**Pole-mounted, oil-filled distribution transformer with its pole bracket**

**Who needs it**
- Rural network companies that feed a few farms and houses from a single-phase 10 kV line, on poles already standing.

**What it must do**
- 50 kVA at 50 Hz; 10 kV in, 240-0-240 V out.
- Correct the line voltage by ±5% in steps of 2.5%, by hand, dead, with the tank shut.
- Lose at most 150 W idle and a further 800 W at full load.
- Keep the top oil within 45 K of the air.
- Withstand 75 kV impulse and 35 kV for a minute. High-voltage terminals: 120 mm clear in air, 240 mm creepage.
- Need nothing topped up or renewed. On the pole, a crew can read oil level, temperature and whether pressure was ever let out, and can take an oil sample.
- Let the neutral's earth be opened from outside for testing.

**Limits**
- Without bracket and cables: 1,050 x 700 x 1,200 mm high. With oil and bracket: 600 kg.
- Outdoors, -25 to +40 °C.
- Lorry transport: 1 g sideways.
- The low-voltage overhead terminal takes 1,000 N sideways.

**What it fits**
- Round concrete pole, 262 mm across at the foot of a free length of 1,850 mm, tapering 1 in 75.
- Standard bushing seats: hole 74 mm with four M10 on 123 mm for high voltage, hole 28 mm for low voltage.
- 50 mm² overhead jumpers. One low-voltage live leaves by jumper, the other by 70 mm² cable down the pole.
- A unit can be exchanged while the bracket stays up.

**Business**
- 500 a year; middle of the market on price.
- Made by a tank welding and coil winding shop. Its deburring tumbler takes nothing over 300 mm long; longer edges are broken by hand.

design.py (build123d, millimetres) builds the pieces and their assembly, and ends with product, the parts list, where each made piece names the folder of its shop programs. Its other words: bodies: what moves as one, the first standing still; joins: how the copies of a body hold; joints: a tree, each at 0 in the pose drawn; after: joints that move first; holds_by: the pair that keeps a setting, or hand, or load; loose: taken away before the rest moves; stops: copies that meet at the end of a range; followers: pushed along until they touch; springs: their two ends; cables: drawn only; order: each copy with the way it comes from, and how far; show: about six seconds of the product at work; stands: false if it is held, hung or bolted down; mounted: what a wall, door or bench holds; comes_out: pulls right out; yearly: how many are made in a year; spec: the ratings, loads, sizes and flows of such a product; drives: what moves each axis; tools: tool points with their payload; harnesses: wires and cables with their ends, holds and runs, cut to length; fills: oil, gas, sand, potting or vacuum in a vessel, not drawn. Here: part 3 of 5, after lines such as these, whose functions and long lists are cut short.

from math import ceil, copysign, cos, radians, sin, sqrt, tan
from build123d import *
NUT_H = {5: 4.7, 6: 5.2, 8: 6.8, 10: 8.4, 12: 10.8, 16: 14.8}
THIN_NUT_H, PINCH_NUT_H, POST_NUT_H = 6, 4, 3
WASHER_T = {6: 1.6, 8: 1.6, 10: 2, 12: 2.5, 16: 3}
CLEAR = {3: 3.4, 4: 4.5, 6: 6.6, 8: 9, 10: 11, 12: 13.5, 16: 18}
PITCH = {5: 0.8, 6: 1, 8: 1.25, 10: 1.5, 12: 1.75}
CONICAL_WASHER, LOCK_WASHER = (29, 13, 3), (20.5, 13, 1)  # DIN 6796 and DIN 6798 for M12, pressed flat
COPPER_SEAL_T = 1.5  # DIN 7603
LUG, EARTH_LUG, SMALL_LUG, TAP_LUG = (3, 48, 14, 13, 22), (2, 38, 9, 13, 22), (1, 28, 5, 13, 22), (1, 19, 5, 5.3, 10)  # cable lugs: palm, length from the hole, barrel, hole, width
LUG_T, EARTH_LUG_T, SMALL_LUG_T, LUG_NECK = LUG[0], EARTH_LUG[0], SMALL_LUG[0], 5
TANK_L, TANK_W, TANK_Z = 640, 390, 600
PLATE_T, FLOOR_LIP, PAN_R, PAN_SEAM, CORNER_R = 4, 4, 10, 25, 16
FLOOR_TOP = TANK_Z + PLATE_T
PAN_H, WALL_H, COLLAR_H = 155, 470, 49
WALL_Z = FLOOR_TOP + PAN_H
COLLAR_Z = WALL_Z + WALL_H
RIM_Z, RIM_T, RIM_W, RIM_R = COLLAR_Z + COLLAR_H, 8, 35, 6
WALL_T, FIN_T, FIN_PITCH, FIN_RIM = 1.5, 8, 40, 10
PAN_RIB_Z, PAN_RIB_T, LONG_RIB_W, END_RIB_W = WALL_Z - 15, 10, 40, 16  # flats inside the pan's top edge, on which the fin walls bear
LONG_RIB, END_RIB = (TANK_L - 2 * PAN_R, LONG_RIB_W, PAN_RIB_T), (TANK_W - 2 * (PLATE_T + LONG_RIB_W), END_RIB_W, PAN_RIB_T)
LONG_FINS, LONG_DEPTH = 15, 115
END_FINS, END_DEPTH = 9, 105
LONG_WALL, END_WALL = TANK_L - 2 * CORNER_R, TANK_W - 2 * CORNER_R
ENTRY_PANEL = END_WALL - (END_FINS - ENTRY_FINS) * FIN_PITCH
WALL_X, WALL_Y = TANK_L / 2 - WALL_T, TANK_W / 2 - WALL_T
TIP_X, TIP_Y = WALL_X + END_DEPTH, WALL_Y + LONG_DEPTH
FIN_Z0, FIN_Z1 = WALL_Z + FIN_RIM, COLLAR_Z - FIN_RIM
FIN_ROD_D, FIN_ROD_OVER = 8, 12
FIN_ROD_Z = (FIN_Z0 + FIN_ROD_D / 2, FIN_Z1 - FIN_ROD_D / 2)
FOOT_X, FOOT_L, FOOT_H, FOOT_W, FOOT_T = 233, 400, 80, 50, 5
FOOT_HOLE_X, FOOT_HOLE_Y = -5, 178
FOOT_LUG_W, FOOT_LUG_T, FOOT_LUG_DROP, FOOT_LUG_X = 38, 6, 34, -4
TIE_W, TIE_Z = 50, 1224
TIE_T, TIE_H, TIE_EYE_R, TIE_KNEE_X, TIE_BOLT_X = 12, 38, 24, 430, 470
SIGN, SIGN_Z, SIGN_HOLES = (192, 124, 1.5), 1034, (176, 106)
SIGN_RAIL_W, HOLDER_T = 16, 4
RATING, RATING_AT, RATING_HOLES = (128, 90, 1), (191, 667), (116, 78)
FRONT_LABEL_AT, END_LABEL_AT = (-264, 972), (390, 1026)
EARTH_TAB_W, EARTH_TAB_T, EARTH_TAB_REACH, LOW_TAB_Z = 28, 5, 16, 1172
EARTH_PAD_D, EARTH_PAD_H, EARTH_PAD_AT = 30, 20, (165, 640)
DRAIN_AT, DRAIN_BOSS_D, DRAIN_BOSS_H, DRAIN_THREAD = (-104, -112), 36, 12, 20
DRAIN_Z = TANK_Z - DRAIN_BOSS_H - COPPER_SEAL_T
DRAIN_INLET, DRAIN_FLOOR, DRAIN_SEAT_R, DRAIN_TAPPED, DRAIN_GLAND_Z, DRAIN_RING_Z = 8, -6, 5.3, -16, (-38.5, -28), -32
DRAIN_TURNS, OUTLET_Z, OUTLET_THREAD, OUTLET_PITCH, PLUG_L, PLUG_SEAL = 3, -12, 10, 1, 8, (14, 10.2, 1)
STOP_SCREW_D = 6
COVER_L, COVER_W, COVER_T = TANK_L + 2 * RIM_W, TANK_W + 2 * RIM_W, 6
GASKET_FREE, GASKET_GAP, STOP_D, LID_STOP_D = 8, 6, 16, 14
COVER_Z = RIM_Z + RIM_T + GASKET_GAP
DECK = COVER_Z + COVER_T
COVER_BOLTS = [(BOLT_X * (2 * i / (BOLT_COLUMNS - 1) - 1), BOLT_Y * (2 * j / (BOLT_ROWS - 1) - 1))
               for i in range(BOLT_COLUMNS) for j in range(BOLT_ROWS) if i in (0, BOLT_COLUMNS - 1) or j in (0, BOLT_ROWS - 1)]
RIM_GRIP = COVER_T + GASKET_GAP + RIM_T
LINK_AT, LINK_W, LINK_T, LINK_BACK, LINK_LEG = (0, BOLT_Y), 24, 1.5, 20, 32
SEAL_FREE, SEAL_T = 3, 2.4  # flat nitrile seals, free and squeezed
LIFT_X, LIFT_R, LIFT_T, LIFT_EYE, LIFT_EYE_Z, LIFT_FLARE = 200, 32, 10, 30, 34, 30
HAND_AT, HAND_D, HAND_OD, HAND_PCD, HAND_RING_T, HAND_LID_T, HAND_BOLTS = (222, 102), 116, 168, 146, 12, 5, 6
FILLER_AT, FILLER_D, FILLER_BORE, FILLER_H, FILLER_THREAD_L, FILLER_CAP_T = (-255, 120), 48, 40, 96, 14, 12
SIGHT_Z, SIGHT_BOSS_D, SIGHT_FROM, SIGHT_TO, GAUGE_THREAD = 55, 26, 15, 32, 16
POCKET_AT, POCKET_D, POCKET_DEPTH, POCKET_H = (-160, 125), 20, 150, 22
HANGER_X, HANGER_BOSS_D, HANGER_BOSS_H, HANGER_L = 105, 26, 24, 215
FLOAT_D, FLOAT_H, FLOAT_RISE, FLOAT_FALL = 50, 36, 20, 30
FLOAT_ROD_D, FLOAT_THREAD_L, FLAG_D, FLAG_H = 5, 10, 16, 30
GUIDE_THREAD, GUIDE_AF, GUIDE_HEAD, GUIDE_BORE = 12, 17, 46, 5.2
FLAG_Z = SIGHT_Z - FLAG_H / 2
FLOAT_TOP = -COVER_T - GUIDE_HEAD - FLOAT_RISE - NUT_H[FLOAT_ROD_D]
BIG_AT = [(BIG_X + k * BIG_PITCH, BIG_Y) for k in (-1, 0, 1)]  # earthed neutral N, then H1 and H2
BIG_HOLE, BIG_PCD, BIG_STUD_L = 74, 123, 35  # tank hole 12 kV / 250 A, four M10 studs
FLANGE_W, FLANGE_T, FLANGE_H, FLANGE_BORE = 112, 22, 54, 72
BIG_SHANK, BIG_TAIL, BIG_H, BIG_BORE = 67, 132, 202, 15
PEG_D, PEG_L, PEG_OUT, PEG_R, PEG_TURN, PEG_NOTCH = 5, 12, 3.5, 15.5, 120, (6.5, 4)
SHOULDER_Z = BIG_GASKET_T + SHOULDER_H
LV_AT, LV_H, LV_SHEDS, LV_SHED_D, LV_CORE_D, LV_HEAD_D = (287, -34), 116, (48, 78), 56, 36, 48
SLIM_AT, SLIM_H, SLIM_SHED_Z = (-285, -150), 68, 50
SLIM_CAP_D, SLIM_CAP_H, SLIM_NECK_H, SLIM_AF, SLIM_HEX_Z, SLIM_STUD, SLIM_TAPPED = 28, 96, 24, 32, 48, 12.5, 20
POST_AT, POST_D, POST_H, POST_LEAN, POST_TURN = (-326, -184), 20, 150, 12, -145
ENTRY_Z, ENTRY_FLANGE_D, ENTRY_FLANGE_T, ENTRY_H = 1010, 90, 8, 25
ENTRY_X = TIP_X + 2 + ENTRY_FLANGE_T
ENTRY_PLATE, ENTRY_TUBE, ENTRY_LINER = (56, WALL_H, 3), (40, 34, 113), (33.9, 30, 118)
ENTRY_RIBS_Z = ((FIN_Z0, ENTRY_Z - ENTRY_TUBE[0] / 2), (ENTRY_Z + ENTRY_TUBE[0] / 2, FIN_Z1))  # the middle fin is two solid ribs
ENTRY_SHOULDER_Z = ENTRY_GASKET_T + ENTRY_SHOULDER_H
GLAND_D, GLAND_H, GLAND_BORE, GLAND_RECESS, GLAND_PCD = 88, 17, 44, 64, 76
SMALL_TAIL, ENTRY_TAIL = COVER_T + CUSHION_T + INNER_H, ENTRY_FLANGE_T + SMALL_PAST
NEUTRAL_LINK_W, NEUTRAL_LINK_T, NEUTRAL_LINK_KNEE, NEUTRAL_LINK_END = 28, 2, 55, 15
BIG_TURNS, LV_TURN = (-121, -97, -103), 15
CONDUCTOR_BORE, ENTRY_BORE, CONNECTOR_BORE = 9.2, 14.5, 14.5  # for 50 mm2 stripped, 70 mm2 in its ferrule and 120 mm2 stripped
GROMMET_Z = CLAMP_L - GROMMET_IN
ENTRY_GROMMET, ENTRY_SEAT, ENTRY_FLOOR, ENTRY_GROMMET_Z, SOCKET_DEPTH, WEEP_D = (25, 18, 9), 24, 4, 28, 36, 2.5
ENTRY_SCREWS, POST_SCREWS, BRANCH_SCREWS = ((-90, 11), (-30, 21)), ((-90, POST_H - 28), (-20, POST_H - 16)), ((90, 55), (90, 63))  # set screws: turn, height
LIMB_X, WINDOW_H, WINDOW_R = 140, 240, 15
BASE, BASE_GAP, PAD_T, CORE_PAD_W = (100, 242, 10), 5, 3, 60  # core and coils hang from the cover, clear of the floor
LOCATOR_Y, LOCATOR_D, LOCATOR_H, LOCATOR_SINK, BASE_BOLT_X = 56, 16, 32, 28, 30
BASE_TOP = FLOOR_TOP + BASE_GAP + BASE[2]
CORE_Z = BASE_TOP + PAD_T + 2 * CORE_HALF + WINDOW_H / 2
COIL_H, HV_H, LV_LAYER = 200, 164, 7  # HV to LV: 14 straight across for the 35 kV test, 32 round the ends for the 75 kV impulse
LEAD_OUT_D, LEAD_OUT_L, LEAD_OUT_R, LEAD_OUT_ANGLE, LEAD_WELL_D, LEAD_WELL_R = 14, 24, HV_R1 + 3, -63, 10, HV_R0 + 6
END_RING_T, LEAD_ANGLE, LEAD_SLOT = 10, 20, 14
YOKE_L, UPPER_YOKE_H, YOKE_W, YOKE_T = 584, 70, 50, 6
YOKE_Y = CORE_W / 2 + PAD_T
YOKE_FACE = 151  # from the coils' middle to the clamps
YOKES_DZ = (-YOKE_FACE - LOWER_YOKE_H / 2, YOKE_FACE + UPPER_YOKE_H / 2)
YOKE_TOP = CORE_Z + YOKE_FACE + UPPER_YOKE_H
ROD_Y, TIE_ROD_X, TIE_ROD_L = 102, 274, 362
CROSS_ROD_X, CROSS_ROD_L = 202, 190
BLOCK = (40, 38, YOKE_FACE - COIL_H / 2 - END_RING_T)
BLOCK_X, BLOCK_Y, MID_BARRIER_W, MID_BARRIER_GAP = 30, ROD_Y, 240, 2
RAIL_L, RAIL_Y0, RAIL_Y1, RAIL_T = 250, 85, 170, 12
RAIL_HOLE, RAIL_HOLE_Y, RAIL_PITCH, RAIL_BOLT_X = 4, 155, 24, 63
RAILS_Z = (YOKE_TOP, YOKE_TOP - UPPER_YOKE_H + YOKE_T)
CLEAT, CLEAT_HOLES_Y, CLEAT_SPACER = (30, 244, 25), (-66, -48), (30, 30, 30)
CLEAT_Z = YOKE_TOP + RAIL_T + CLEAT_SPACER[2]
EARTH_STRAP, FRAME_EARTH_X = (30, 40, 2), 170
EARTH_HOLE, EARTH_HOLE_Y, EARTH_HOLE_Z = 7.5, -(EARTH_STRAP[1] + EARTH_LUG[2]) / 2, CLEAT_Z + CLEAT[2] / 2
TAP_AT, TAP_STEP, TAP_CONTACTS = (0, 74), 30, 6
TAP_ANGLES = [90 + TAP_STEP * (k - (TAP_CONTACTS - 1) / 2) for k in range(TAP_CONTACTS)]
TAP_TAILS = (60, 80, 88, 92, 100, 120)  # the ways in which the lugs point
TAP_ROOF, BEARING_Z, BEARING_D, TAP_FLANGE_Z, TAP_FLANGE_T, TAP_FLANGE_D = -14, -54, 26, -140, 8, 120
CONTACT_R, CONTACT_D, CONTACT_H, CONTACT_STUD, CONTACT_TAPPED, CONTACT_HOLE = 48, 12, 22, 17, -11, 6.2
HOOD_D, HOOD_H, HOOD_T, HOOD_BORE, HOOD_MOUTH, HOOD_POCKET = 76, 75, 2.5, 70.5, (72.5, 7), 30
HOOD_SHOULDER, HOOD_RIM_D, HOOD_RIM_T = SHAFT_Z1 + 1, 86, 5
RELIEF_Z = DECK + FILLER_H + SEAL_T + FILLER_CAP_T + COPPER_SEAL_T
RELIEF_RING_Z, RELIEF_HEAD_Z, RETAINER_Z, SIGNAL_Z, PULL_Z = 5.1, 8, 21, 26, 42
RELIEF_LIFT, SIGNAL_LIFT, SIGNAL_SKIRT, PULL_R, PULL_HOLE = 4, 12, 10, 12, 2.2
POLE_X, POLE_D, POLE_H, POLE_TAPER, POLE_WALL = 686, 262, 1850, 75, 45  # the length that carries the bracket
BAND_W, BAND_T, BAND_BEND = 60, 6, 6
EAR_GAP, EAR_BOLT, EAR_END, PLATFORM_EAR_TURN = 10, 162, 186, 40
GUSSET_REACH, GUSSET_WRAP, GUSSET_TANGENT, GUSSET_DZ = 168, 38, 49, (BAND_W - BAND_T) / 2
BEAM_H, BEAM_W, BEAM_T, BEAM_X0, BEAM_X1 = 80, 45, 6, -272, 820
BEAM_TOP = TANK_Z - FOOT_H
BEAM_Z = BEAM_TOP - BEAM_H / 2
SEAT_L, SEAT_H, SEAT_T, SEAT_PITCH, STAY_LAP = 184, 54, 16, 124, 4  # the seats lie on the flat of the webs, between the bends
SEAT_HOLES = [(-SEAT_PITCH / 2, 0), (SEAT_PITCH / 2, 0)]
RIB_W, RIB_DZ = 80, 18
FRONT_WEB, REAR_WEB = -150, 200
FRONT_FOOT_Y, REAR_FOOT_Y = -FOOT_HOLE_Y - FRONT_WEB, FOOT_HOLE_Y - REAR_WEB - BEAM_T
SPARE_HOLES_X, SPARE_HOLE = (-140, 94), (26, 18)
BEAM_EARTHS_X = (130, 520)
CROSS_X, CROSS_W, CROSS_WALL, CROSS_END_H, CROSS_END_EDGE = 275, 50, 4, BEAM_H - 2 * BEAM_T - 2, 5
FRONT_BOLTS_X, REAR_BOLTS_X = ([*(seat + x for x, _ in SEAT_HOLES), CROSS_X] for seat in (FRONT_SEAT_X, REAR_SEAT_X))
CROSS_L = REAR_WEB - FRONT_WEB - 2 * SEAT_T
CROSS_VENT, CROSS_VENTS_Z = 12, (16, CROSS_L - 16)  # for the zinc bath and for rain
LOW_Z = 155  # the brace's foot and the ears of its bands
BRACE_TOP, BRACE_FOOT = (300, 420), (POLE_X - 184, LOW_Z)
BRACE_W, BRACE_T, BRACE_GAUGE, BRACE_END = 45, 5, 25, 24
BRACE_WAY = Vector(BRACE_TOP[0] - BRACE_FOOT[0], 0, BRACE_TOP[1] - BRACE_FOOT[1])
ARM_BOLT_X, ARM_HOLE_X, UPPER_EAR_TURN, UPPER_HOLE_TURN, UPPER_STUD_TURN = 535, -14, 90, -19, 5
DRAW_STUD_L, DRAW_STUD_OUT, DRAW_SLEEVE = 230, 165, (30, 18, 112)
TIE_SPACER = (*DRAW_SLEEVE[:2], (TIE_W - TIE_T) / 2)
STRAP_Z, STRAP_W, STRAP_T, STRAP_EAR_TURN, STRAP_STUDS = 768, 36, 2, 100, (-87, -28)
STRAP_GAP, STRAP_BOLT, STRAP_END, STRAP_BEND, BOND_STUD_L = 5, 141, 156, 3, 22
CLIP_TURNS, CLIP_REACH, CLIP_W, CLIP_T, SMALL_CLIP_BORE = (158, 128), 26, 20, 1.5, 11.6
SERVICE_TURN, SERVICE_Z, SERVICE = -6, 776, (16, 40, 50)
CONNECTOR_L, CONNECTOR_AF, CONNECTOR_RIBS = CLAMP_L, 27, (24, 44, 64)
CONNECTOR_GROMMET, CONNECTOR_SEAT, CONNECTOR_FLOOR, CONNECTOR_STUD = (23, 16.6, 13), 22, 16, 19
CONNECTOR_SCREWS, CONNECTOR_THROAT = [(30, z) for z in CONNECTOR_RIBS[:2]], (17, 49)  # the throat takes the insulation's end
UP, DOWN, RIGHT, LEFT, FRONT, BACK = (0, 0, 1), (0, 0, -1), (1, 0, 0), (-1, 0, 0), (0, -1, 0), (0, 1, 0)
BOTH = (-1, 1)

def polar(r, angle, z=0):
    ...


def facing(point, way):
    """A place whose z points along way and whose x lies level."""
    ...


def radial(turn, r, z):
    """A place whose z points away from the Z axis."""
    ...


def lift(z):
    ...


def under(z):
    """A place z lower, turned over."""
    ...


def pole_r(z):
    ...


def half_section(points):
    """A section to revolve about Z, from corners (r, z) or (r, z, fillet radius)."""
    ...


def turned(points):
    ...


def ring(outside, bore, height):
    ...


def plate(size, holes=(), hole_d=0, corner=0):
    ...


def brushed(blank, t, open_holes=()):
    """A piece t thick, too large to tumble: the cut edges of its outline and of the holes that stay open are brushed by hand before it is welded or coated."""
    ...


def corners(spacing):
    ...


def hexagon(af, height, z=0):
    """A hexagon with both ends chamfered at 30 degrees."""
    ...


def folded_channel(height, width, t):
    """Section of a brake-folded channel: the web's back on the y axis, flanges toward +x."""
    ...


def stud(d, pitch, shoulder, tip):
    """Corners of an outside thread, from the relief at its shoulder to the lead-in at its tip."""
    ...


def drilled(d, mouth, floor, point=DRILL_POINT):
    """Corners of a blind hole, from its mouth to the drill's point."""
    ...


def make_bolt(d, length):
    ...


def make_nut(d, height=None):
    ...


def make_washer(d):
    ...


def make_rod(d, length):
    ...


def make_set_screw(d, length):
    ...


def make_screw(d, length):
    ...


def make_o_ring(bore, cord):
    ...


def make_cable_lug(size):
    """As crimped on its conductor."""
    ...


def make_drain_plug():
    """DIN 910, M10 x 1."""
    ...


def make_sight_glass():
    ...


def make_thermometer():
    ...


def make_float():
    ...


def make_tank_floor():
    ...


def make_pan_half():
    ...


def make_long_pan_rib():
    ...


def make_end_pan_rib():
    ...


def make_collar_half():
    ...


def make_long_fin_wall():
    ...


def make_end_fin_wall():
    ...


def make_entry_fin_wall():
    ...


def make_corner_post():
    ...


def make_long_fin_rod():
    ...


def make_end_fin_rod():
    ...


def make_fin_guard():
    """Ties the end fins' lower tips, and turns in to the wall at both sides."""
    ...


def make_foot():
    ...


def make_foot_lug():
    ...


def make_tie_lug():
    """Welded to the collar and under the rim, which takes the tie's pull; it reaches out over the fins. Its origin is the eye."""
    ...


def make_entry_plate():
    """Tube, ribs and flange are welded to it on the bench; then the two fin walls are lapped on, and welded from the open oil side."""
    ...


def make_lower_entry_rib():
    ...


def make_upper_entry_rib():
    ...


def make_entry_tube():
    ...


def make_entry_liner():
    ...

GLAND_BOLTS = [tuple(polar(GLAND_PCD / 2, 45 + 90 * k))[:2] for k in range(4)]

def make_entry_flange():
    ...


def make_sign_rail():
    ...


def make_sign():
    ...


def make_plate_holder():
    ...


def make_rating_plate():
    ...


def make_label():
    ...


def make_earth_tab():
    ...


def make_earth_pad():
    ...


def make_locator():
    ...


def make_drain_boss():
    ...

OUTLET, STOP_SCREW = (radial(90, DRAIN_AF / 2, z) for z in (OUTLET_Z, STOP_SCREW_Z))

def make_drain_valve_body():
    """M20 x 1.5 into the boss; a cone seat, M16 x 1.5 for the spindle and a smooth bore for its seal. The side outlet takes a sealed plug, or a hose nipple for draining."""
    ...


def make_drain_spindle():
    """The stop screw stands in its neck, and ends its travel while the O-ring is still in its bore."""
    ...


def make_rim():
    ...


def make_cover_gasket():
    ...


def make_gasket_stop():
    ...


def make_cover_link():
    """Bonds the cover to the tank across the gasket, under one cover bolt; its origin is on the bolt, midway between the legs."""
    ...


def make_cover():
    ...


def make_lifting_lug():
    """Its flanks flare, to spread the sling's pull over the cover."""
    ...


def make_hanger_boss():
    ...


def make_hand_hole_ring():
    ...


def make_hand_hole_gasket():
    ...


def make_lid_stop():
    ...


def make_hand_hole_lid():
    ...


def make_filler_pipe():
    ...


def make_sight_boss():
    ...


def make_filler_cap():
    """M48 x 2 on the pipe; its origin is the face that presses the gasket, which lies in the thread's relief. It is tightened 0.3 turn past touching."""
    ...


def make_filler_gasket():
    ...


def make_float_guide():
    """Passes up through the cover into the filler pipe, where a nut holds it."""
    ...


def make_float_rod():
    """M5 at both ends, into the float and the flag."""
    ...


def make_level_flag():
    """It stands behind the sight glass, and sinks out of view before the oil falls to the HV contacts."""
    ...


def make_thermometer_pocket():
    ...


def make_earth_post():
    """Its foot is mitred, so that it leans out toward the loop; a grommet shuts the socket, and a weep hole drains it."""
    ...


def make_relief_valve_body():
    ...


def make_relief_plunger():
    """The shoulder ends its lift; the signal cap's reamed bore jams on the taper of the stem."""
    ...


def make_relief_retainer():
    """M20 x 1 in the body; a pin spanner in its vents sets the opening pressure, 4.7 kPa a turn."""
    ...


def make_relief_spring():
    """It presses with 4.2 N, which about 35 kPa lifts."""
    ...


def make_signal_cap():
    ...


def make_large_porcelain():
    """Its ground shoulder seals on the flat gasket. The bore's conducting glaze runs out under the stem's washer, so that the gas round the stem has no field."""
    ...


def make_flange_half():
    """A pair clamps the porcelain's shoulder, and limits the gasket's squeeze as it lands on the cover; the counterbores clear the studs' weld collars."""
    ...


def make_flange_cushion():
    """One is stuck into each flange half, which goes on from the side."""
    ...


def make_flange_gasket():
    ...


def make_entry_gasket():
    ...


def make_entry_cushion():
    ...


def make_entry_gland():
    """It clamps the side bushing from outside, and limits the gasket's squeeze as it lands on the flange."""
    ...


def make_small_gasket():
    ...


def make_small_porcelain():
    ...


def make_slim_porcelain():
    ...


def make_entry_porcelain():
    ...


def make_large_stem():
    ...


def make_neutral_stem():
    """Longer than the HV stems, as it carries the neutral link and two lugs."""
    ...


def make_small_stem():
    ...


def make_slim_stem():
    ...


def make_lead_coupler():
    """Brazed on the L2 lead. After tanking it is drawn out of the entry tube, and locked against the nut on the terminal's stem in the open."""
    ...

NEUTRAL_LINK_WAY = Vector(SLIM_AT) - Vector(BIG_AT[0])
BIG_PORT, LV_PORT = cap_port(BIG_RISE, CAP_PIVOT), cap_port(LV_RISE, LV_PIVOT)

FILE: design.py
def make_tap_hood():
    """A weather cap that sticks on the index cup's greased O-ring, and is pulled by its rim. On a handle that is out of its notch, its shoulder holds it up, loose."""
    r, rim, bore, pocket, (mouth_d, mouth_z), eave = HOOD_D / 2, HOOD_RIM_D / 2, HOOD_BORE / 2, HOOD_POCKET / 2, HOOD_MOUTH, HOOD_H - HOOD_RIM_T
    return turned([(mouth_d / 2, 0), (r, 0), (r, eave, 2), (rim, eave, 1), (rim, HOOD_H, 2), (0, HOOD_H), (0, HOOD_H - HOOD_T), (pocket, HOOD_H - HOOD_T), (pocket, HOOD_SHOULDER),
                   (bore, HOOD_SHOULDER, 3), (bore, mouth_z + 3), (mouth_d / 2, mouth_z)])


# ================================================================ Pole bracket
def hoop_outline(radius, ears, bend, grow, past):
    with BuildSketch() as outline:
        Circle(radius + grow)
        for turn, gap, end, aside in ears:
            with Locations(Rot(0, 0, turn) * Pos(0, aside)):
                Rectangle(end + past, 2 * (gap + grow), align=(Align.MIN, Align.CENTER))
            fillet(outline.vertices().sort_by_distance(polar(radius, turn))[:1 if aside else 2], bend + past)
    return outline.sketch


def hoop(radius, ears, bolts, side=-1, width=BAND_W, t=BAND_T, bend=BAND_BEND, hole=CLEAR[16]):
    """The band on that side of the pole, between ears (turn, half gap, end, offset from the pole's axis); bolts are (ear, reach)."""
    band = hoop_outline(radius, ears, bend, t, 0) - hoop_outline(radius, ears, bend, 0, t)
    with BuildPart() as part:
        extrude(band.faces().sort_by(Axis.Y)[0 if side < 0 else -1], amount=width / 2, both=True)
        for k, reach in bolts:
            turn, gap, _, aside = ears[k]
            with Locations(Rot(0, 0, turn) * facing((reach, aside, 0), BACK)):
                Hole(hole / 2, gap + t)
    return part.part


PLATFORM_R, LOW_R, UPPER_R = (pole_r(z - BAND_W / 2) for z in (BEAM_Z, LOW_Z, TIE_Z))
STRAP_R = pole_r(STRAP_Z - STRAP_W / 2)
TIE_Y = TIE_W / 2 - UPPER_R  # the front arm leaves the pole at a tangent


def platform_band_blank():
    return hoop(PLATFORM_R, [(turn, EAR_GAP, EAR_END, 0) for turn in (0, 180)], [(0, EAR_BOLT), (1, EAR_BOLT)])


def make_platform_band():
    return brushed(platform_band_blank(), BAND_T)


def brace_band_blank():
    """The brace's bolt closes the long ears on a packer; the short ears draw the bands tight."""
    reach = POLE_X - BRACE_FOOT[0]
    return hoop(LOW_R, [(0, EAR_GAP, EAR_END, 0), (180, BAND_T / 2, reach + BRACE_END, 0)], [(0, EAR_BOLT), (1, reach)])


def make_brace_band():
    return brushed(brace_band_blank(), BAND_T)


def ear_gusset(radius, gap):
    """Welded on edge from an ear round to its band, so that the bolt's pull doesn't fold the ear; the origin is on the pole's axis."""
    with BuildPart() as part:
        with BuildSketch():
            Polygon((0, 0), (GUSSET_REACH, 0), (GUSSET_REACH, GUSSET_REACH * tan(radians(GUSSET_WRAP))), align=None)
            Rectangle(2 * (radius + BAND_T), 4 * radius, rotation=GUSSET_TANGENT, mode=Mode.INTERSECT)
            add(hoop_outline(radius, [(0, gap, EAR_END, 0)], BAND_BEND, BAND_T, 0), mode=Mode.SUBTRACT)
        extrude(amount=BAND_T / 2, both=True)
    return part.part


def make_platform_gusset():
    return ear_gusset(PLATFORM_R, EAR_GAP)


def make_short_ear_gusset():
    return ear_gusset(LOW_R, EAR_GAP)


def make_long_ear_gusset():
    return ear_gusset(LOW_R, BAND_T / 2)


def tie_band(side):
    return hoop(UPPER_R, [(UPPER_EAR_TURN, EAR_GAP, EAR_END, 0), (180, TIE_W / 2, POLE_X - TIE_BOLT_X + TIE_EYE_R, -TIE_Y)],
                [(0, EAR_BOLT), (1, POLE_X - ARM_BOLT_X), (1, POLE_X - TIE_BOLT_X)], side)


TIE_BAND_HOLES = [facing((ARM_HOLE_X, -UPPER_R, 0), FRONT), facing(polar(UPPER_R, UPPER_HOLE_TURN), polar(1, UPPER_HOLE_TURN))]


def front_tie_band_blank():
    with BuildPart() as part:
        add(tie_band(-1))
        with Locations(TIE_BAND_HOLES):
            Hole(CLEAR[12] / 2, 2 * BAND_T)
    return part.part


def make_front_tie_band():
    return brushed(front_tie_band_blank(), BAND_T, [place.position for place in TIE_BAND_HOLES])


def make_rear_tie_band():
    return brushed(tie_band(1), BAND_T)


def make_draw_sleeve():
    """Brings the nuts of the tie bands' stud out from behind the pole."""
    return ring(*DRAW_SLEEVE)


def make_tie_spacer():
    return ring(*TIE_SPACER)


def make_beam_seat():
    return plate((SEAT_L, SEAT_H, SEAT_T), SEAT_HOLES, 16)


def make_front_stay():
    return plate((STAY_LAP - FRONT_WEB, BAND_W, BAND_T))


def make_seat_rib():
    """Two of them saddle the rear band and carry its seat; the origin is on the pole's axis."""
    with BuildPart() as part:
        with BuildSketch():
            Rectangle(RIB_W, REAR_WEB - SEAT_T, align=(Align.CENTER, Align.MIN))
            Circle(PLATFORM_R + BAND_T, mode=Mode.SUBTRACT)
        extrude(amount=BAND_T / 2, both=True)
    return part.part


def beam(foot_y, bolts_x, spare=()):
    """A folded channel along X with its back on y = 0 and its flanges toward -y."""
    with BuildPart() as part:
        with BuildSketch(Plane((BEAM_X0, 0, 0), x_dir=FRONT, z_dir=RIGHT)):
            add(folded_channel(BEAM_H, BEAM_W, BEAM_T))
        extrude(amount=BEAM_X1 - BEAM_X0)
        with BuildSketch(Plane.XZ):
            with Locations([(x, 0) for x in bolts_x]):
                Circle(CLEAR[16] / 2)
            for x in spare:
                with Locations((x, 0)):
                    SlotOverall(*SPARE_HOLE, rotation=90)
        extrude(amount=BEAM_T, mode=Mode.SUBTRACT)
        with Locations([(s * FOOT_X + FOOT_HOLE_X, foot_y, BEAM_H / 2) for s in BOTH]):
            Hole(CLEAR[16] / 2, BEAM_T)
    return brushed(part.part, BEAM_T, [(x, 0, 0) for x in spare])


def make_front_beam():
    return beam(FRONT_FOOT_Y, FRONT_BOLTS_X)


def make_rear_beam():
    with BuildPart() as part:
        add(beam(REAR_FOOT_Y, REAR_BOLTS_X, SPARE_HOLES_X))
        with Locations([facing((x, 0, 0), BACK) for x in BEAM_EARTHS_X]):
            Hole(CLEAR[12] / 2, BEAM_T)
    return part.part


def make_cross_member():
    with BuildPart() as part:
        with BuildSketch():
            RectangleRounded(CROSS_W, CROSS_W, 1.5 * CROSS_WALL)
            offset(amount=-CROSS_WALL, mode=Mode.SUBTRACT)
        extrude(amount=CROSS_L)
        with Locations([facing((0, -CROSS_W / 2, z), FRONT) for z in CROSS_VENTS_Z]):
            Hole(CROSS_VENT / 2, CROSS_WALL)
    return part.part


def make_cross_end():
    """The rear one fits between its beam's flanges, so that the brace can't turn the cross member on its bolts; the chamfer clears the beam's bends."""
    with BuildPart() as part:
        add(plate((BAND_W, CROSS_END_H, SEAT_T), [(0, 0)], 16))
        chamfer(part.edges().filter_by(GeomType.LINE).group_by(Axis.Z)[-1], CROSS_END_EDGE)
    return part.part


def make_brace_lug():
    """Hangs under the cross member; its origin is the middle of the welded edge."""
    eye = (BRACE_TOP[0] - CROSS_X, BRACE_TOP[1] - BEAM_Z + CROSS_W / 2)
    with BuildPart() as part:
        with BuildSketch() as outline:
            Polygon((-CROSS_W / 2, 0), (eye[0] - BRACE_END, eye[1] - BRACE_END), (eye[0] + BRACE_END, eye[1] - BRACE_END), (eye[0] + BRACE_END, eye[1] / 2), (CROSS_W / 2, 0), align=None)
            fillet(outline.vertices().group_by(Axis.Y)[0], 15)
            with Locations(eye):
                Circle(CLEAR[16] / 2, mode=Mode.SUBTRACT)
        extrude(amount=BAND_T)
    return part.part


def make_brace():
    """An angle along X from its lower bolt; the bolted leg lies on z = 0."""
    with BuildPart() as part:
        with BuildSketch(Plane.YZ.offset(-BRACE_END)):
            with Locations((-BRACE_GAUGE, 0)):
                Rectangle(BRACE_W, BRACE_T, align=Align.MIN)
                Rectangle(BRACE_T, BRACE_W, align=Align.MIN)
        extrude(amount=BRACE_WAY.length + 2 * BRACE_END)
        with Locations((0, 0, 0), (BRACE_WAY.length, 0, 0)):
            Hole(CLEAR[16] / 2)
    return brushed(part.part, BRACE_T)


def make_ear_packer():
    return ring(40, CLEAR[16], BAND_T)


def pole_strap_blank():
    return hoop(STRAP_R, [(STRAP_EAR_TURN, STRAP_GAP, STRAP_END, 0)], [(0, STRAP_BOLT)], width=STRAP_W, t=STRAP_T, bend=STRAP_BEND, hole=CLEAR[10])


def make_pole_strap():
    return brushed(pole_strap_blank(), STRAP_T)


def make_service_plate():
    return plate((*SERVICE[1:], SERVICE[0]), [(0, 0)], 12)


def make_earth_connector():
    """A socket with three hexagon ribs and two set screws. Its stud, M12 into the service plate, draws its shoulder onto the tinned lug that takes the current."""
    point = CONNECTOR_AF / sqrt(3) + 0.1
    ribs = [corner for z in CONNECTOR_RIBS for corner in ((11, z - 7), (point, z - 4.5), (point, z + 4.5), (11, z + 7))]
    with BuildPart() as part:
        revolve(half_section([(0, -CONNECTOR_STUD), *stud(12, PITCH[12], 0, -CONNECTOR_STUD)[::-1], (11, 0), *ribs[:-2], (point, CONNECTOR_L),
                              (CONNECTOR_SEAT / 2, CONNECTOR_L), (CONNECTOR_SEAT / 2, GROMMET_Z), *drilled(CONNECTOR_BORE, GROMMET_Z, CONNECTOR_FLOOR)]), Axis.Z)
        with Locations(lift(CONNECTOR_L)):
            Hole(CONNECTOR_THROAT[0] / 2, CONNECTOR_L - CONNECTOR_THROAT[1])
        add(hexagon(CONNECTOR_AF, CONNECTOR_L + CONNECTOR_STUD, -CONNECTOR_STUD), mode=Mode.INTERSECT)
        with Locations([radial(turn, CONNECTOR_AF / 2, z) for turn, z in CONNECTOR_SCREWS]):
            Hole(4, CONNECTOR_AF / 2)
    return part.part


def make_clip_liner():
    """The large clip squeezes it onto the L2 cable."""
    return ring(*ENTRY_GROMMET[:2], CLIP_W)


def make_connector_grommet():
    return ring(*CONNECTOR_GROMMET)


# ================================================================ Places
def on_deck(at, z=0):
    return Pos(*at, DECK + z)


def washers(bolts):
    """Under the head and under the nut of each (place, grip); the place is on the face under the head's washer."""
    return [place for place, _ in bolts] + [place * under(grip) for place, grip in bolts]


def heads(bolts, d):
    return [place * lift(WASHER_T[d]) for place, _ in bolts]


def nuts(bolts, d):
    return [place * under(grip + WASHER_T[d]) for place, grip in bolts]


def around(place, screws, r):
    """At that radius on each of a socket's set screws."""
    return [place * radial(turn, r, z) for turn, z in screws]


def each(places, piece):
    return [place * piece for place in places]


HALF_TURNS = [Rot(0, 0, 0), Rot(0, 0, 180)]
FIRST_END_FIN, LAST_LONG_FIN = -(END_FINS - 1) * FIN_PITCH / 2, (LONG_FINS - 1) * FIN_PITCH / 2
SIGN_PLACE = facing((0, -TIP_Y - HOLDER_T, SIGN_Z), FRONT)
RATING_PLACE = facing((RATING_AT[0], -TANK_W / 2 - HOLDER_T, RATING_AT[1]), FRONT)
EARTH_TABS = [Pos(EARTH_TAB_W / 2 - TIP_X, FIRST_END_FIN, FIN_Z1), Pos(-TIP_X, FIRST_END_FIN, LOW_TAB_Z) * Rot(0, -90, 0)]
EARTH_PAD = facing((EARTH_PAD_AT[0], TANK_W / 2, EARTH_PAD_AT[1]), BACK)
DRAIN = Pos(*DRAIN_AT, DRAIN_Z)
FOOT_LUGS = [(i * FOOT_X + FOOT_LUG_X, j) for j in BOTH for i in BOTH]

LARGE = [on_deck(at) for at in BIG_AT]
SMALL, SLIM, ENTRY = on_deck(LV_AT), on_deck(SLIM_AT), facing((ENTRY_X, 0, ENTRY_Z), RIGHT)
FLANGE_STUDS = [place * Pos(polar(BIG_PCD / 2, 45 + 90 * k)) for place in LARGE for k in range(4)]
INNER_SEATS = [SMALL * under(COVER_T), SLIM * under(COVER_T)]
TOPS = [*(place * lift(BIG_H) for place in LARGE), SMALL * lift(LV_H), SLIM * lift(SLIM_H), ENTRY * lift(ENTRY_H)]  # N, H1, H2, L1, neutral earth, L2
TAILS = [*(place * under(BIG_TAIL) for place in LARGE), SMALL * under(SMALL_TAIL), SLIM * under(SMALL_TAIL), ENTRY * under(ENTRY_TAIL)]
TAIL_LUGS = (NEUTRAL_LINK_T + 2 * LUG_T, SMALL_LUG_T, SMALL_LUG_T, LUG_T, NEUTRAL_LINK_T)
LUG_SEATS = [place * lift(WASHER_T[12] + THIN_NUT_H) for place in TAILS]
LUG_TOPS = [place * lift(lug) for place, lug in zip(LUG_SEATS, TAIL_LUGS)]
CABLE_LUGS = [EARTH_PAD * lift(EARTH_PAD_H) * Rot(0, 0, -100)]
CABLE_LUGS += [LUG_SEATS[k] * lift(z) * Rot(0, 0, turn) for k, z, turn in ((0, NEUTRAL_LINK_T, -55), (0, NEUTRAL_LINK_T + LUG_T, -130), (3, 0, -175))]
COUPLER, GLAND_SEATS = LUG_SEATS[5], [ENTRY * Pos(x, y, GLAND_H) for x, y in GLAND_BOLTS]
NEUTRAL_LINK = Location(Plane((LUG_SEATS[0] * lift(NEUTRAL_LINK_T / 2)).position, x_dir=NEUTRAL_LINK_WAY, z_dir=NEUTRAL_LINK_WAY.cross(Vector(UP))))
BEAM_EARTHS = [facing((x, REAR_WEB + BEAM_T, BEAM_Z), BACK) for x in BEAM_EARTHS_X]
SMALL_LUGS = [LUG_SEATS[k] * Rot(0, 0, turn) for k, turn in ((1, 160), (2, 170))]
EARTH_LUGS = [EARTH_TABS[0] * facing((0, -EARTH_TAB_T / 2, EARTH_TAB_REACH), FRONT) * Rot(0, 0, 170), facing((0, -EARTH_STRAP[1] / 2, EARTH_HOLE_Z), FRONT) * Rot(0, 0, 180),
              Pos(-FRAME_EARTH_X, ROD_Y, YOKE_TOP) * Rot(0, 0, -90), BEAM_EARTHS[0] * Rot(0, 0, 50),
              EARTH_PAD * lift(EARTH_PAD_H + LUG_T) * Rot(0, 0, -30)]  # tab, core, yoke clamp, platform, pad
CAPS = [place * lift(SEAL_T) * Rot(0, 0, turn) for place, turn in zip(TOPS, (*BIG_TURNS, LV_TURN, POST_TURN, 0))]
PEGS = [place * Pos(polar(PEG_R, PEG_TURN, -PEG_OUT)) for place in (*CAPS[:4], CAPS[5])]
PORTS = [place * port for place, port in zip(CAPS, (BIG_PORT, BIG_PORT, BIG_PORT, LV_PORT))]
SLIM_TOP = CAPS[4] * lift(SLIM_CAP_H + SLIM_NECK_H)

POST = on_deck(POST_AT) * Rot(0, 0, POST_TURN) * Rot(0, POST_LEAN, 0)

TAP, FILLER, RELIEF = on_deck(TAP_AT), on_deck(FILLER_AT), Pos(*FILLER_AT, RELIEF_Z)
DRY_FLOAT = FILLER * lift(-FLOAT_FALL)  # on its lower stop, as assembled; the oil lifts it by FLOAT_FALL
CONTACTS = [TAP * Pos(polar(CONTACT_R, a, TAP_FLANGE_Z)) for a in TAP_ANGLES]
TAP_LUGS = [place * Rot(0, 0, turn) * under(CONTACT_H) for place, turn in zip(CONTACTS, TAP_TAILS)]
HAND_SCREWS = [on_deck(HAND_AT, HAND_RING_T + SEAL_T + HAND_LID_T) * Pos(polar(HAND_PCD / 2, 360 * k / HAND_BOLTS)) for k in range(HAND_BOLTS)]
SIGHT = on_deck(FILLER_AT, SIGHT_Z) * facing((0, 0, 0), BACK)

LIMBS = [Pos(s * LIMB_X, 0, CORE_Z) for s in BOTH]
LEAD_OUTS = [limb * Rot(0, 0, turn) * lift(HV_H / 2) for limb, turn in zip(LIMBS, (LEAD_OUT_ANGLE, 180 - LEAD_OUT_ANGLE))]
BLOCKS_Z = (-YOKE_FACE, COIL_H / 2 + END_RING_T)
END_BLOCKS = [limb * Pos(i * BLOCK_X, j * BLOCK_Y, z) for j in BOTH for limb in LIMBS for z in BLOCKS_Z for i in BOTH]
END_BLOCKS += [Pos(i * (BLOCK[0] + PAD_T) / 2, j * BLOCK_Y, CORE_Z + z) for j in BOTH for z in BLOCKS_Z for i in BOTH]
HANGERS = [Pos(x, y, 0) for x, y in corners((2 * HANGER_X, 2 * ROD_Y))]
TIE_RODS = [Pos(x, y, CORE_Z) for x, y in corners((2 * TIE_ROD_X, 2 * ROD_Y))]
FRAME_SEATS = [place * turn * lift(YOKE_FACE + YOKE_T) for turn in (lift(0), under(0)) for place in TIE_RODS] + [place * under(YOKE_T - YOKE_TOP) for place in HANGERS]
TIE_ROD_ENDS, HANGER_ENDS = ([place * lift(LOCK_WASHER[2]) for place in seats] for seats in (FRAME_SEATS[:8], FRAME_SEATS[8:]))
HANGER_SEATS = [*(place * lift(CLEAT_Z + CLEAT[2]) for place in HANGERS), *HANGER_ENDS]
CROSS_RODS = [facing((s * CROSS_ROD_X, 0, CORE_Z + z), FRONT) for s in BOTH for z in YOKES_DZ]
CROSS_ROD_ENDS = [place * turn * lift(YOKE_Y + YOKE_T) for turn in (lift(0), under(0)) for place in CROSS_RODS]
BASE_BOLTS = [Pos(x, y, BASE_TOP + YOKE_T) for x, y in corners((2 * BASE_BOLT_X, 2 * ROD_Y))]

POLE = Pos(POLE_X, 0, 0)
PLATFORM_BANDS = [POLE * lift(BEAM_Z) * Rot(0, 0, PLATFORM_EAR_TURN) * turn for turn in HALF_TURNS]
BRACE_BANDS = [POLE * lift(LOW_Z) * turn for turn in (lift(0), under(0))]
FIRST_EAR, SECOND_EAR = under(0), HALF_TURNS[1]
SERVICE_PLACE = POLE * facing(polar(STRAP_R + STRAP_T, SERVICE_TURN, SERVICE_Z), polar(1, SERVICE_TURN))
CONNECTOR_FOOT = SERVICE_PLACE * lift(SERVICE[0])
CONNECTOR = CONNECTOR_FOOT * lift(LOCK_WASHER[2] + LUG_T)
CABLE_LUGS += [CONNECTOR * lift(-LUG_T) * Rot(0, 0, -25), BEAM_EARTHS[1] * Rot(0, 0, 90), BEAM_EARTHS[1] * lift(LUG_T) * Rot(0, 0, -80)]
STRAP_STUD_PLACES = [POLE * facing(polar(STRAP_R + STRAP_T, a, STRAP_Z), polar(1, a)) for a in (*STRAP_STUDS, *CLIP_TURNS)]
CLIP, SMALL_CLIP = (place * lift(NUT_H[10]) * Rot(0, 0, turn) for place, turn in zip(STRAP_STUD_PLACES[2:], (0, -90)))
UPPER_STUD = POLE * facing(polar(UPPER_R + BAND_T, UPPER_STUD_TURN, TIE_Z), polar(1, UPPER_STUD_TURN))
BRACE_Y = 1.5 * BAND_T
BEAM_BOLTS = [facing((x, y, BEAM_Z), way) for row, y, way in ((FRONT_BOLTS_X, FRONT_WEB - BEAM_T, FRONT), (REAR_BOLTS_X, REAR_WEB + BEAM_T, BACK)) for x in row]


def gussets(bands, *ears):
    return [band * ear * lift(s * GUSSET_DZ) for band in bands for ear in ears for s in BOTH]


def ear_bolt(z, turn, side=-1, reach=EAR_BOLT, half=EAR_GAP + BAND_T):
    way = polar(1, turn + 90 * side)
    return POLE * facing(polar(reach, turn, z) + way * half, way), 2 * half


# Through bolts as (place, grip)
RIM_BOLTS = [(on_deck(at, LINK_T), RIM_GRIP + 2 * LINK_T) if at == LINK_AT else (on_deck(at), RIM_GRIP) for at in COVER_BOLTS]
FOOT_BOLTS = [(Pos(i * FOOT_X + FOOT_HOLE_X, j * FOOT_HOLE_Y, BEAM_TOP + FOOT_T), FOOT_T + BEAM_T) for j in BOTH for i in BOTH]
LUG_BOLTS = [(facing((x, j * FOOT_L / 2, TANK_Z - FOOT_T - FOOT_LUG_DROP), (0, j, 0)), FOOT_LUG_T) for x, j in FOOT_LUGS]
TAB_BOLTS = [(place * facing((0, -EARTH_TAB_T / 2 - lug, EARTH_TAB_REACH), FRONT), EARTH_TAB_T + lug) for place, lug in zip(EARTH_TABS, (EARTH_LUG_T, 0))]
RAIL_BOLTS = [(Pos(x, y, RAILS_Z[1] + RAIL_T), RAIL_T + YOKE_T) for x, y in corners((2 * RAIL_BOLT_X, 2 * ROD_Y))]
CORE_BOLTS = [(lug * lift(EARTH_LUG_T), EARTH_LUG_T + t) for lug, t in zip(EARTH_LUGS[1:], (EARTH_STRAP[2], YOKE_T))]
PLATFORM_BOLTS = [(place * lift(lugs), lugs + BEAM_T) for place, lugs in zip(BEAM_EARTHS, (EARTH_LUG_T, 2 * LUG_T))]
EARTH_LOCKS = [*heads(TAB_BOLTS + CORE_BOLTS, 12), EARTH_LUGS[4] * lift(EARTH_LUG_T), *heads(PLATFORM_BOLTS, 12), CONNECTOR_FOOT]  # two tabs, core, yoke clamp, pad, two on the beam, connector
EARTH_HEADS = [place * lift(LOCK_WASHER[2]) for place in EARTH_LOCKS]
EAR_BOLTS = [ear_bolt(BEAM_Z, PLATFORM_EAR_TURN), ear_bolt(BEAM_Z, PLATFORM_EAR_TURN + 180, 1), ear_bolt(LOW_Z, 0)]
DRAW_BOLTS = [(facing((x, -UPPER_R - BAND_T, TIE_Z), FRONT), TIE_W + 2 * BAND_T) for x in (ARM_BOLT_X, TIE_BOLT_X)]
DRAW_STUD, DRAW_GRIP = ear_bolt(TIE_Z, UPPER_EAR_TURN)
STUD_NUTS = [DRAW_STUD * under(DRAW_GRIP + WASHER_T[16]), *(DRAW_STUD * lift(DRAW_SLEEVE[2] + BAND_T + k * NUT_H[16]) for k in range(2))]
BRACE_BOLTS = [(facing((BRACE_TOP[0], BRACE_Y - BAND_T, BRACE_TOP[1]), FRONT), BAND_T + BRACE_T), (facing((BRACE_FOOT[0], -BRACE_Y, LOW_Z), FRONT), 2 * BRACE_Y + BRACE_T)]
STRAP_BOLTS = [ear_bolt(STRAP_Z, STRAP_EAR_TURN, -1, STRAP_BOLT, STRAP_GAP + STRAP_T)]

if __name__ == "__main__":
    assembly = Compound(children=[
        lift(TANK_Z) * make_tank_floor(),  # Tank floor-1
        *each([lift(FLOOR_TOP) * turn for turn in HALF_TURNS], make_pan_half()),  # Pan half
        *each([turn * Pos(0, (END_RIB[0] + LONG_RIB_W) / 2, PAN_RIB_Z) for turn in HALF_TURNS[::-1]], make_long_pan_rib()),  # Long pan rib
        *each([turn * Pos((TANK_L - END_RIB_W) / 2 - PLATE_T, 0, PAN_RIB_Z) * Rot(0, 0, 90) for turn in HALF_TURNS[::-1]], make_end_pan_rib()),  # End pan rib
        *each([turn * Pos(0, WALL_Y, WALL_Z) for turn in HALF_TURNS[::-1]], make_long_fin_wall()),  # Long fin wall
        Pos(-WALL_X, 0, WALL_Z) * Rot(0, 0, 90) * make_end_fin_wall(),  # End fin wall-1
        *each([Pos(WALL_X, s * (END_WALL - ENTRY_PANEL) / 2, WALL_Z) * Rot(0, 0, -90) for s in BOTH], make_entry_fin_wall()),  # Entry fin wall
        *each([Pos(x, y, WALL_Z) * Rot(0, 0, turn) for (x, y), turn in zip(corners((LONG_WALL, END_WALL)), (180, 90, 270, 0))], make_corner_post()),  # Corner post
        *each([lift(COLLAR_Z) * turn for turn in HALF_TURNS], make_collar_half()),  # Collar half
        lift(RIM_Z) * make_rim(),  # Rim-1
        *each([facing((0, s * (TIP_Y + FIN_ROD_D / 2), z), RIGHT) for s in BOTH for z in FIN_ROD_Z], make_long_fin_rod()),  # Long fin rod
        *each([facing((s * (TIP_X + FIN_ROD_D / 2), 0, FIN_ROD_Z[1]), BACK) for s in BOTH], make_end_fin_rod()),  # End fin rod
        *each([turn * Pos(TANK_L / 2, 0, FIN_ROD_Z[0]) for turn in HALF_TURNS[::-1]], make_fin_guard()),  # Fin guard
        *each([Pos(s * FOOT_X, 0, BEAM_TOP) for s in BOTH], make_foot()),  # Foot
        *each([Pos(x, j * (FOOT_L - FOOT_LUG_T) / 2, TANK_Z) * under(FOOT_T) for x, j in FOOT_LUGS], make_foot_lug()),  # Foot lug
        Pos(TIE_BOLT_X, TIE_Y, TIE_Z) * make_tie_lug(),  # Tie lug-1
        facing((WALL_X - ENTRY_PLATE[2], 0, WALL_Z + WALL_H / 2), RIGHT) * make_entry_plate(),  # Entry plate-1
        facing((WALL_X + END_DEPTH / 2, FIN_T / 2, sum(ENTRY_RIBS_Z[0]) / 2), FRONT) * make_lower_entry_rib(),  # Lower entry rib-1
        facing((WALL_X + END_DEPTH / 2, FIN_T / 2, sum(ENTRY_RIBS_Z[1]) / 2), FRONT) * make_upper_entry_rib(),  # Upper entry rib-1
        ENTRY * under(ENTRY_FLANGE_T) * make_entry_tube(),  # Entry tube-1
        ENTRY * under(ENTRY_FLANGE_T) * make_entry_liner(),  # Entry liner-1
        ENTRY * lift(-ENTRY_FLANGE_T) * make_entry_flange(),  # Entry flange-1
        *each([SIGN_PLACE * Pos(0, s * SIGN_HOLES[1] / 2, -HOLDER_T) for s in BOTH], make_sign_rail()),  # Sign rail
        SIGN_PLACE * make_sign(),  # Sign-1
        *each([SIGN_PLACE * Pos(x, y, SIGN[2]) for x, y in corners(SIGN_HOLES)], make_screw(4, 6)),  # Sign screw
        RATING_PLACE * lift(-HOLDER_T) * make_plate_holder(),  # Plate holder-1
        RATING_PLACE * make_rating_plate(),  # Rating plate-1
        *each([RATING_PLACE * Pos(x, y, RATING[2]) for x, y in corners(RATING_HOLES)], make_screw(3, 4)),  # Plate screw
        *each([facing((LAST_LONG_FIN + FIN_T / 2, *FRONT_LABEL_AT), RIGHT), facing((END_LABEL_AT[0], FIRST_END_FIN - FIN_T / 2, END_LABEL_AT[1]), FRONT)], make_label()),  # Label
        *each(EARTH_TABS, make_earth_tab()),  # Earth tab
        *each(EARTH_LOCKS, ring(*LOCK_WASHER)),  # Earth lock washer
        *each(EARTH_HEADS[:2], make_bolt(12, 30)),  # Tab bolt
        *each(washers(TAB_BOLTS), make_washer(12)),  # Tab washer
        *each(nuts(TAB_BOLTS, 12), make_nut(12)),  # Tab nut
        EARTH_PAD * make_earth_pad(),  # Earth pad-1
        *each(CABLE_LUGS, make_cable_lug(LUG)),  # Cable lug
        *each(SMALL_LUGS, make_cable_lug(SMALL_LUG)),  # Small lug
        *each(EARTH_LUGS, make_cable_lug(EARTH_LUG)),  # Earth lug
        EARTH_HEADS[4] * make_bolt(12, 20),  # Earth bolt-1
        *each(heads(LUG_BOLTS, 16), make_bolt(16, 30)),  # Lug bolt
        *each(washers(LUG_BOLTS), make_washer(16)),  # Lug washer
        *each(nuts(LUG_BOLTS, 16), make_nut(16)),  # Lug nut
        *each([Pos(0, s * LOCATOR_Y, FLOOR_TOP) for s in BOTH], make_locator()),  # Locator
        DRAIN * lift(COPPER_SEAL_T) * make_drain_boss(),  # Drain boss-1
        DRAIN * ring(26, 20.2, COPPER_SEAL_T),  # Drain washer-1
        DRAIN * make_drain_valve_body(),  # Drain valve body-1
        DRAIN * make_drain_spindle(),  # Drain spindle-1
        DRAIN * lift(DRAIN_RING_Z) * make_o_ring(13, 2.5),  # Drain O-ring-1
        DRAIN * STOP_SCREW * make_bolt(STOP_SCREW_D, 10),  # Drain stop screw-1
        DRAIN * OUTLET * ring(*PLUG_SEAL),  # Plug washer-1
        DRAIN * OUTLET * lift(PLUG_SEAL[2]) * make_drain_plug(),  # Drain plug-1

        lift(RIM_Z + RIM_T - (GASKET_FREE - GASKET_GAP) / 2) * make_cover_gasket(),  # Cover gasket-1
        *each([Pos(x, y, RIM_Z + RIM_T) for x, y in COVER_BOLTS], make_gasket_stop()),  # Gasket stop
        lift(COVER_Z) * make_cover(),  # Cover-1
        on_deck(LINK_AT, -RIM_GRIP / 2) * make_cover_link(),  # Cover link-1
        *each(heads(RIM_BOLTS, 10), make_bolt(10, 40)),  # Cover bolt
        *each(washers(RIM_BOLTS), make_washer(10)),  # Cover washer
        *each(nuts(RIM_BOLTS, 10), make_nut(10)),  # Cover nut
        *each([on_deck((s * LIFT_X, 0)) for s in BOTH], make_lifting_lug()),  # Lifting lug
        *each([place * lift(COVER_Z - HANGER_BOSS_H) for place in HANGERS], make_hanger_boss()),  # Hanger boss
        on_deck(HAND_AT) * make_hand_hole_ring(),  # Hand hole ring-1
        on_deck(HAND_AT, HAND_RING_T) * make_hand_hole_gasket(),  # Hand hole gasket-1
        *each([place * lift(-HAND_LID_T - SEAL_T) for place in HAND_SCREWS], make_lid_stop()),  # Lid stop
        on_deck(HAND_AT, HAND_RING_T + SEAL_T) * make_hand_hole_lid(),  # Hand hole lid-1
        *each(HAND_SCREWS, make_bolt(8, 16)),  # Lid bolt
        FILLER * make_filler_pipe(),  # Filler pipe-1
        FILLER * make_float_guide(),  # Float guide-1
        FILLER * make_nut(GUIDE_THREAD, THIN_NUT_H),  # Guide nut-1
        DRY_FLOAT * make_float_rod(),  # Float rod-1
        DRY_FLOAT * lift(FLOAT_TOP) * make_float(),  # Float-1
        DRY_FLOAT * lift(FLOAT_TOP) * make_nut(FLOAT_ROD_D),  # Float nut-1
        DRY_FLOAT * lift(FLAG_Z) * make_level_flag(),  # Level flag-1
        SIGHT * lift(SIGHT_FROM) * make_sight_boss(),  # Sight boss-1
        SIGHT * lift(SIGHT_TO) * make_sight_glass(),  # Sight glass-1
        on_deck(FILLER_AT, FILLER_H) * make_filler_gasket(),  # Filler gasket-1
        on_deck(FILLER_AT, FILLER_H + SEAL_T) * make_filler_cap(),  # Filler cap-1
        on_deck(POCKET_AT) * make_thermometer_pocket(),  # Thermometer pocket-1
        on_deck(POCKET_AT, POCKET_H) * make_thermometer(),  # Thermometer-1
        POST * make_earth_post(),  # Earth post-1
        *each(around(POST, POST_SCREWS, CONDUCTOR_BORE / 2 + 10), make_set_screw(6, 10)),  # Post screw
        *each(around(POST, POST_SCREWS, POST_D / 2), make_nut(6, POST_NUT_H)),  # Post lock nut

        RELIEF * lift(-COPPER_SEAL_T) * ring(18, 13.3, COPPER_SEAL_T),  # Relief washer-1
        RELIEF * make_relief_valve_body(),  # Relief valve body-1
        RELIEF * make_relief_plunger(),  # Relief plunger-1
        RELIEF * lift(RELIEF_RING_Z) * make_o_ring(9, 2),  # Relief O-ring-1
        RELIEF * lift(RELIEF_HEAD_Z) * make_relief_spring(),  # Relief spring-1
        RELIEF * lift(RETAINER_Z) * make_relief_retainer(),  # Relief retainer-1
        RELIEF * lift(SIGNAL_Z) * make_signal_cap(),  # Signal cap-1
        RELIEF * facing((0, 0, PULL_Z + PULL_R - 0.1), FRONT) * make_o_ring(2 * PULL_R - 1.6, 1.6),  # Pull ring-1

        *each([place * lift(BIG_STUD_L) for place in FLANGE_STUDS], make_rod(10, BIG_STUD_L)),  # Flange stud
        *each(LARGE, make_flange_gasket()),  # Flange gasket
        *each([place * turn for place in LARGE for turn in HALF_TURNS[::-1]], make_flange_half()),  # Flange half
        *each([place * turn * lift(SHOULDER_Z) for place in LARGE for turn in HALF_TURNS[::-1]], make_flange_cushion()),  # Flange cushion
        *each([place * Rot(0, 0, turn) for place, turn in zip(LARGE, BIG_TURNS)], make_large_porcelain()),  # Large porcelain
        *each([place * lift(FLANGE_T) for place in FLANGE_STUDS], make_washer(10)),  # Flange washer
        *each([place * lift(FLANGE_T + WASHER_T[10]) for place in FLANGE_STUDS], make_nut(10)),  # Flange nut
        LARGE[0] * make_neutral_stem(),  # Neutral stem-1
        *each(LARGE[1:], make_large_stem()),  # Large stem
        *each([SMALL, SLIM], make_small_gasket()),  # Small gasket
        SMALL * Rot(0, 0, LV_TURN) * make_small_porcelain(),  # Small porcelain-1
        SLIM * make_slim_porcelain(),  # Slim porcelain-1
        ENTRY * make_entry_gasket(),  # Entry gasket-1
        ENTRY * make_entry_porcelain(),  # Entry porcelain-1
        ENTRY * lift(ENTRY_SHOULDER_Z) * make_entry_cushion(),  # Entry cushion-1
        ENTRY * make_entry_gland(),  # Entry gland-1
        *each(GLAND_SEATS, make_washer(6)),  # Gland washer
        *each([place * lift(WASHER_T[6]) for place in GLAND_SEATS], make_bolt(6, 25)),  # Gland bolt
        SMALL * make_small_stem(),  # Small stem-1
        SLIM * make_slim_stem(),  # Slim stem-1
        COUPLER * make_lead_coupler(),  # Lead coupler-1
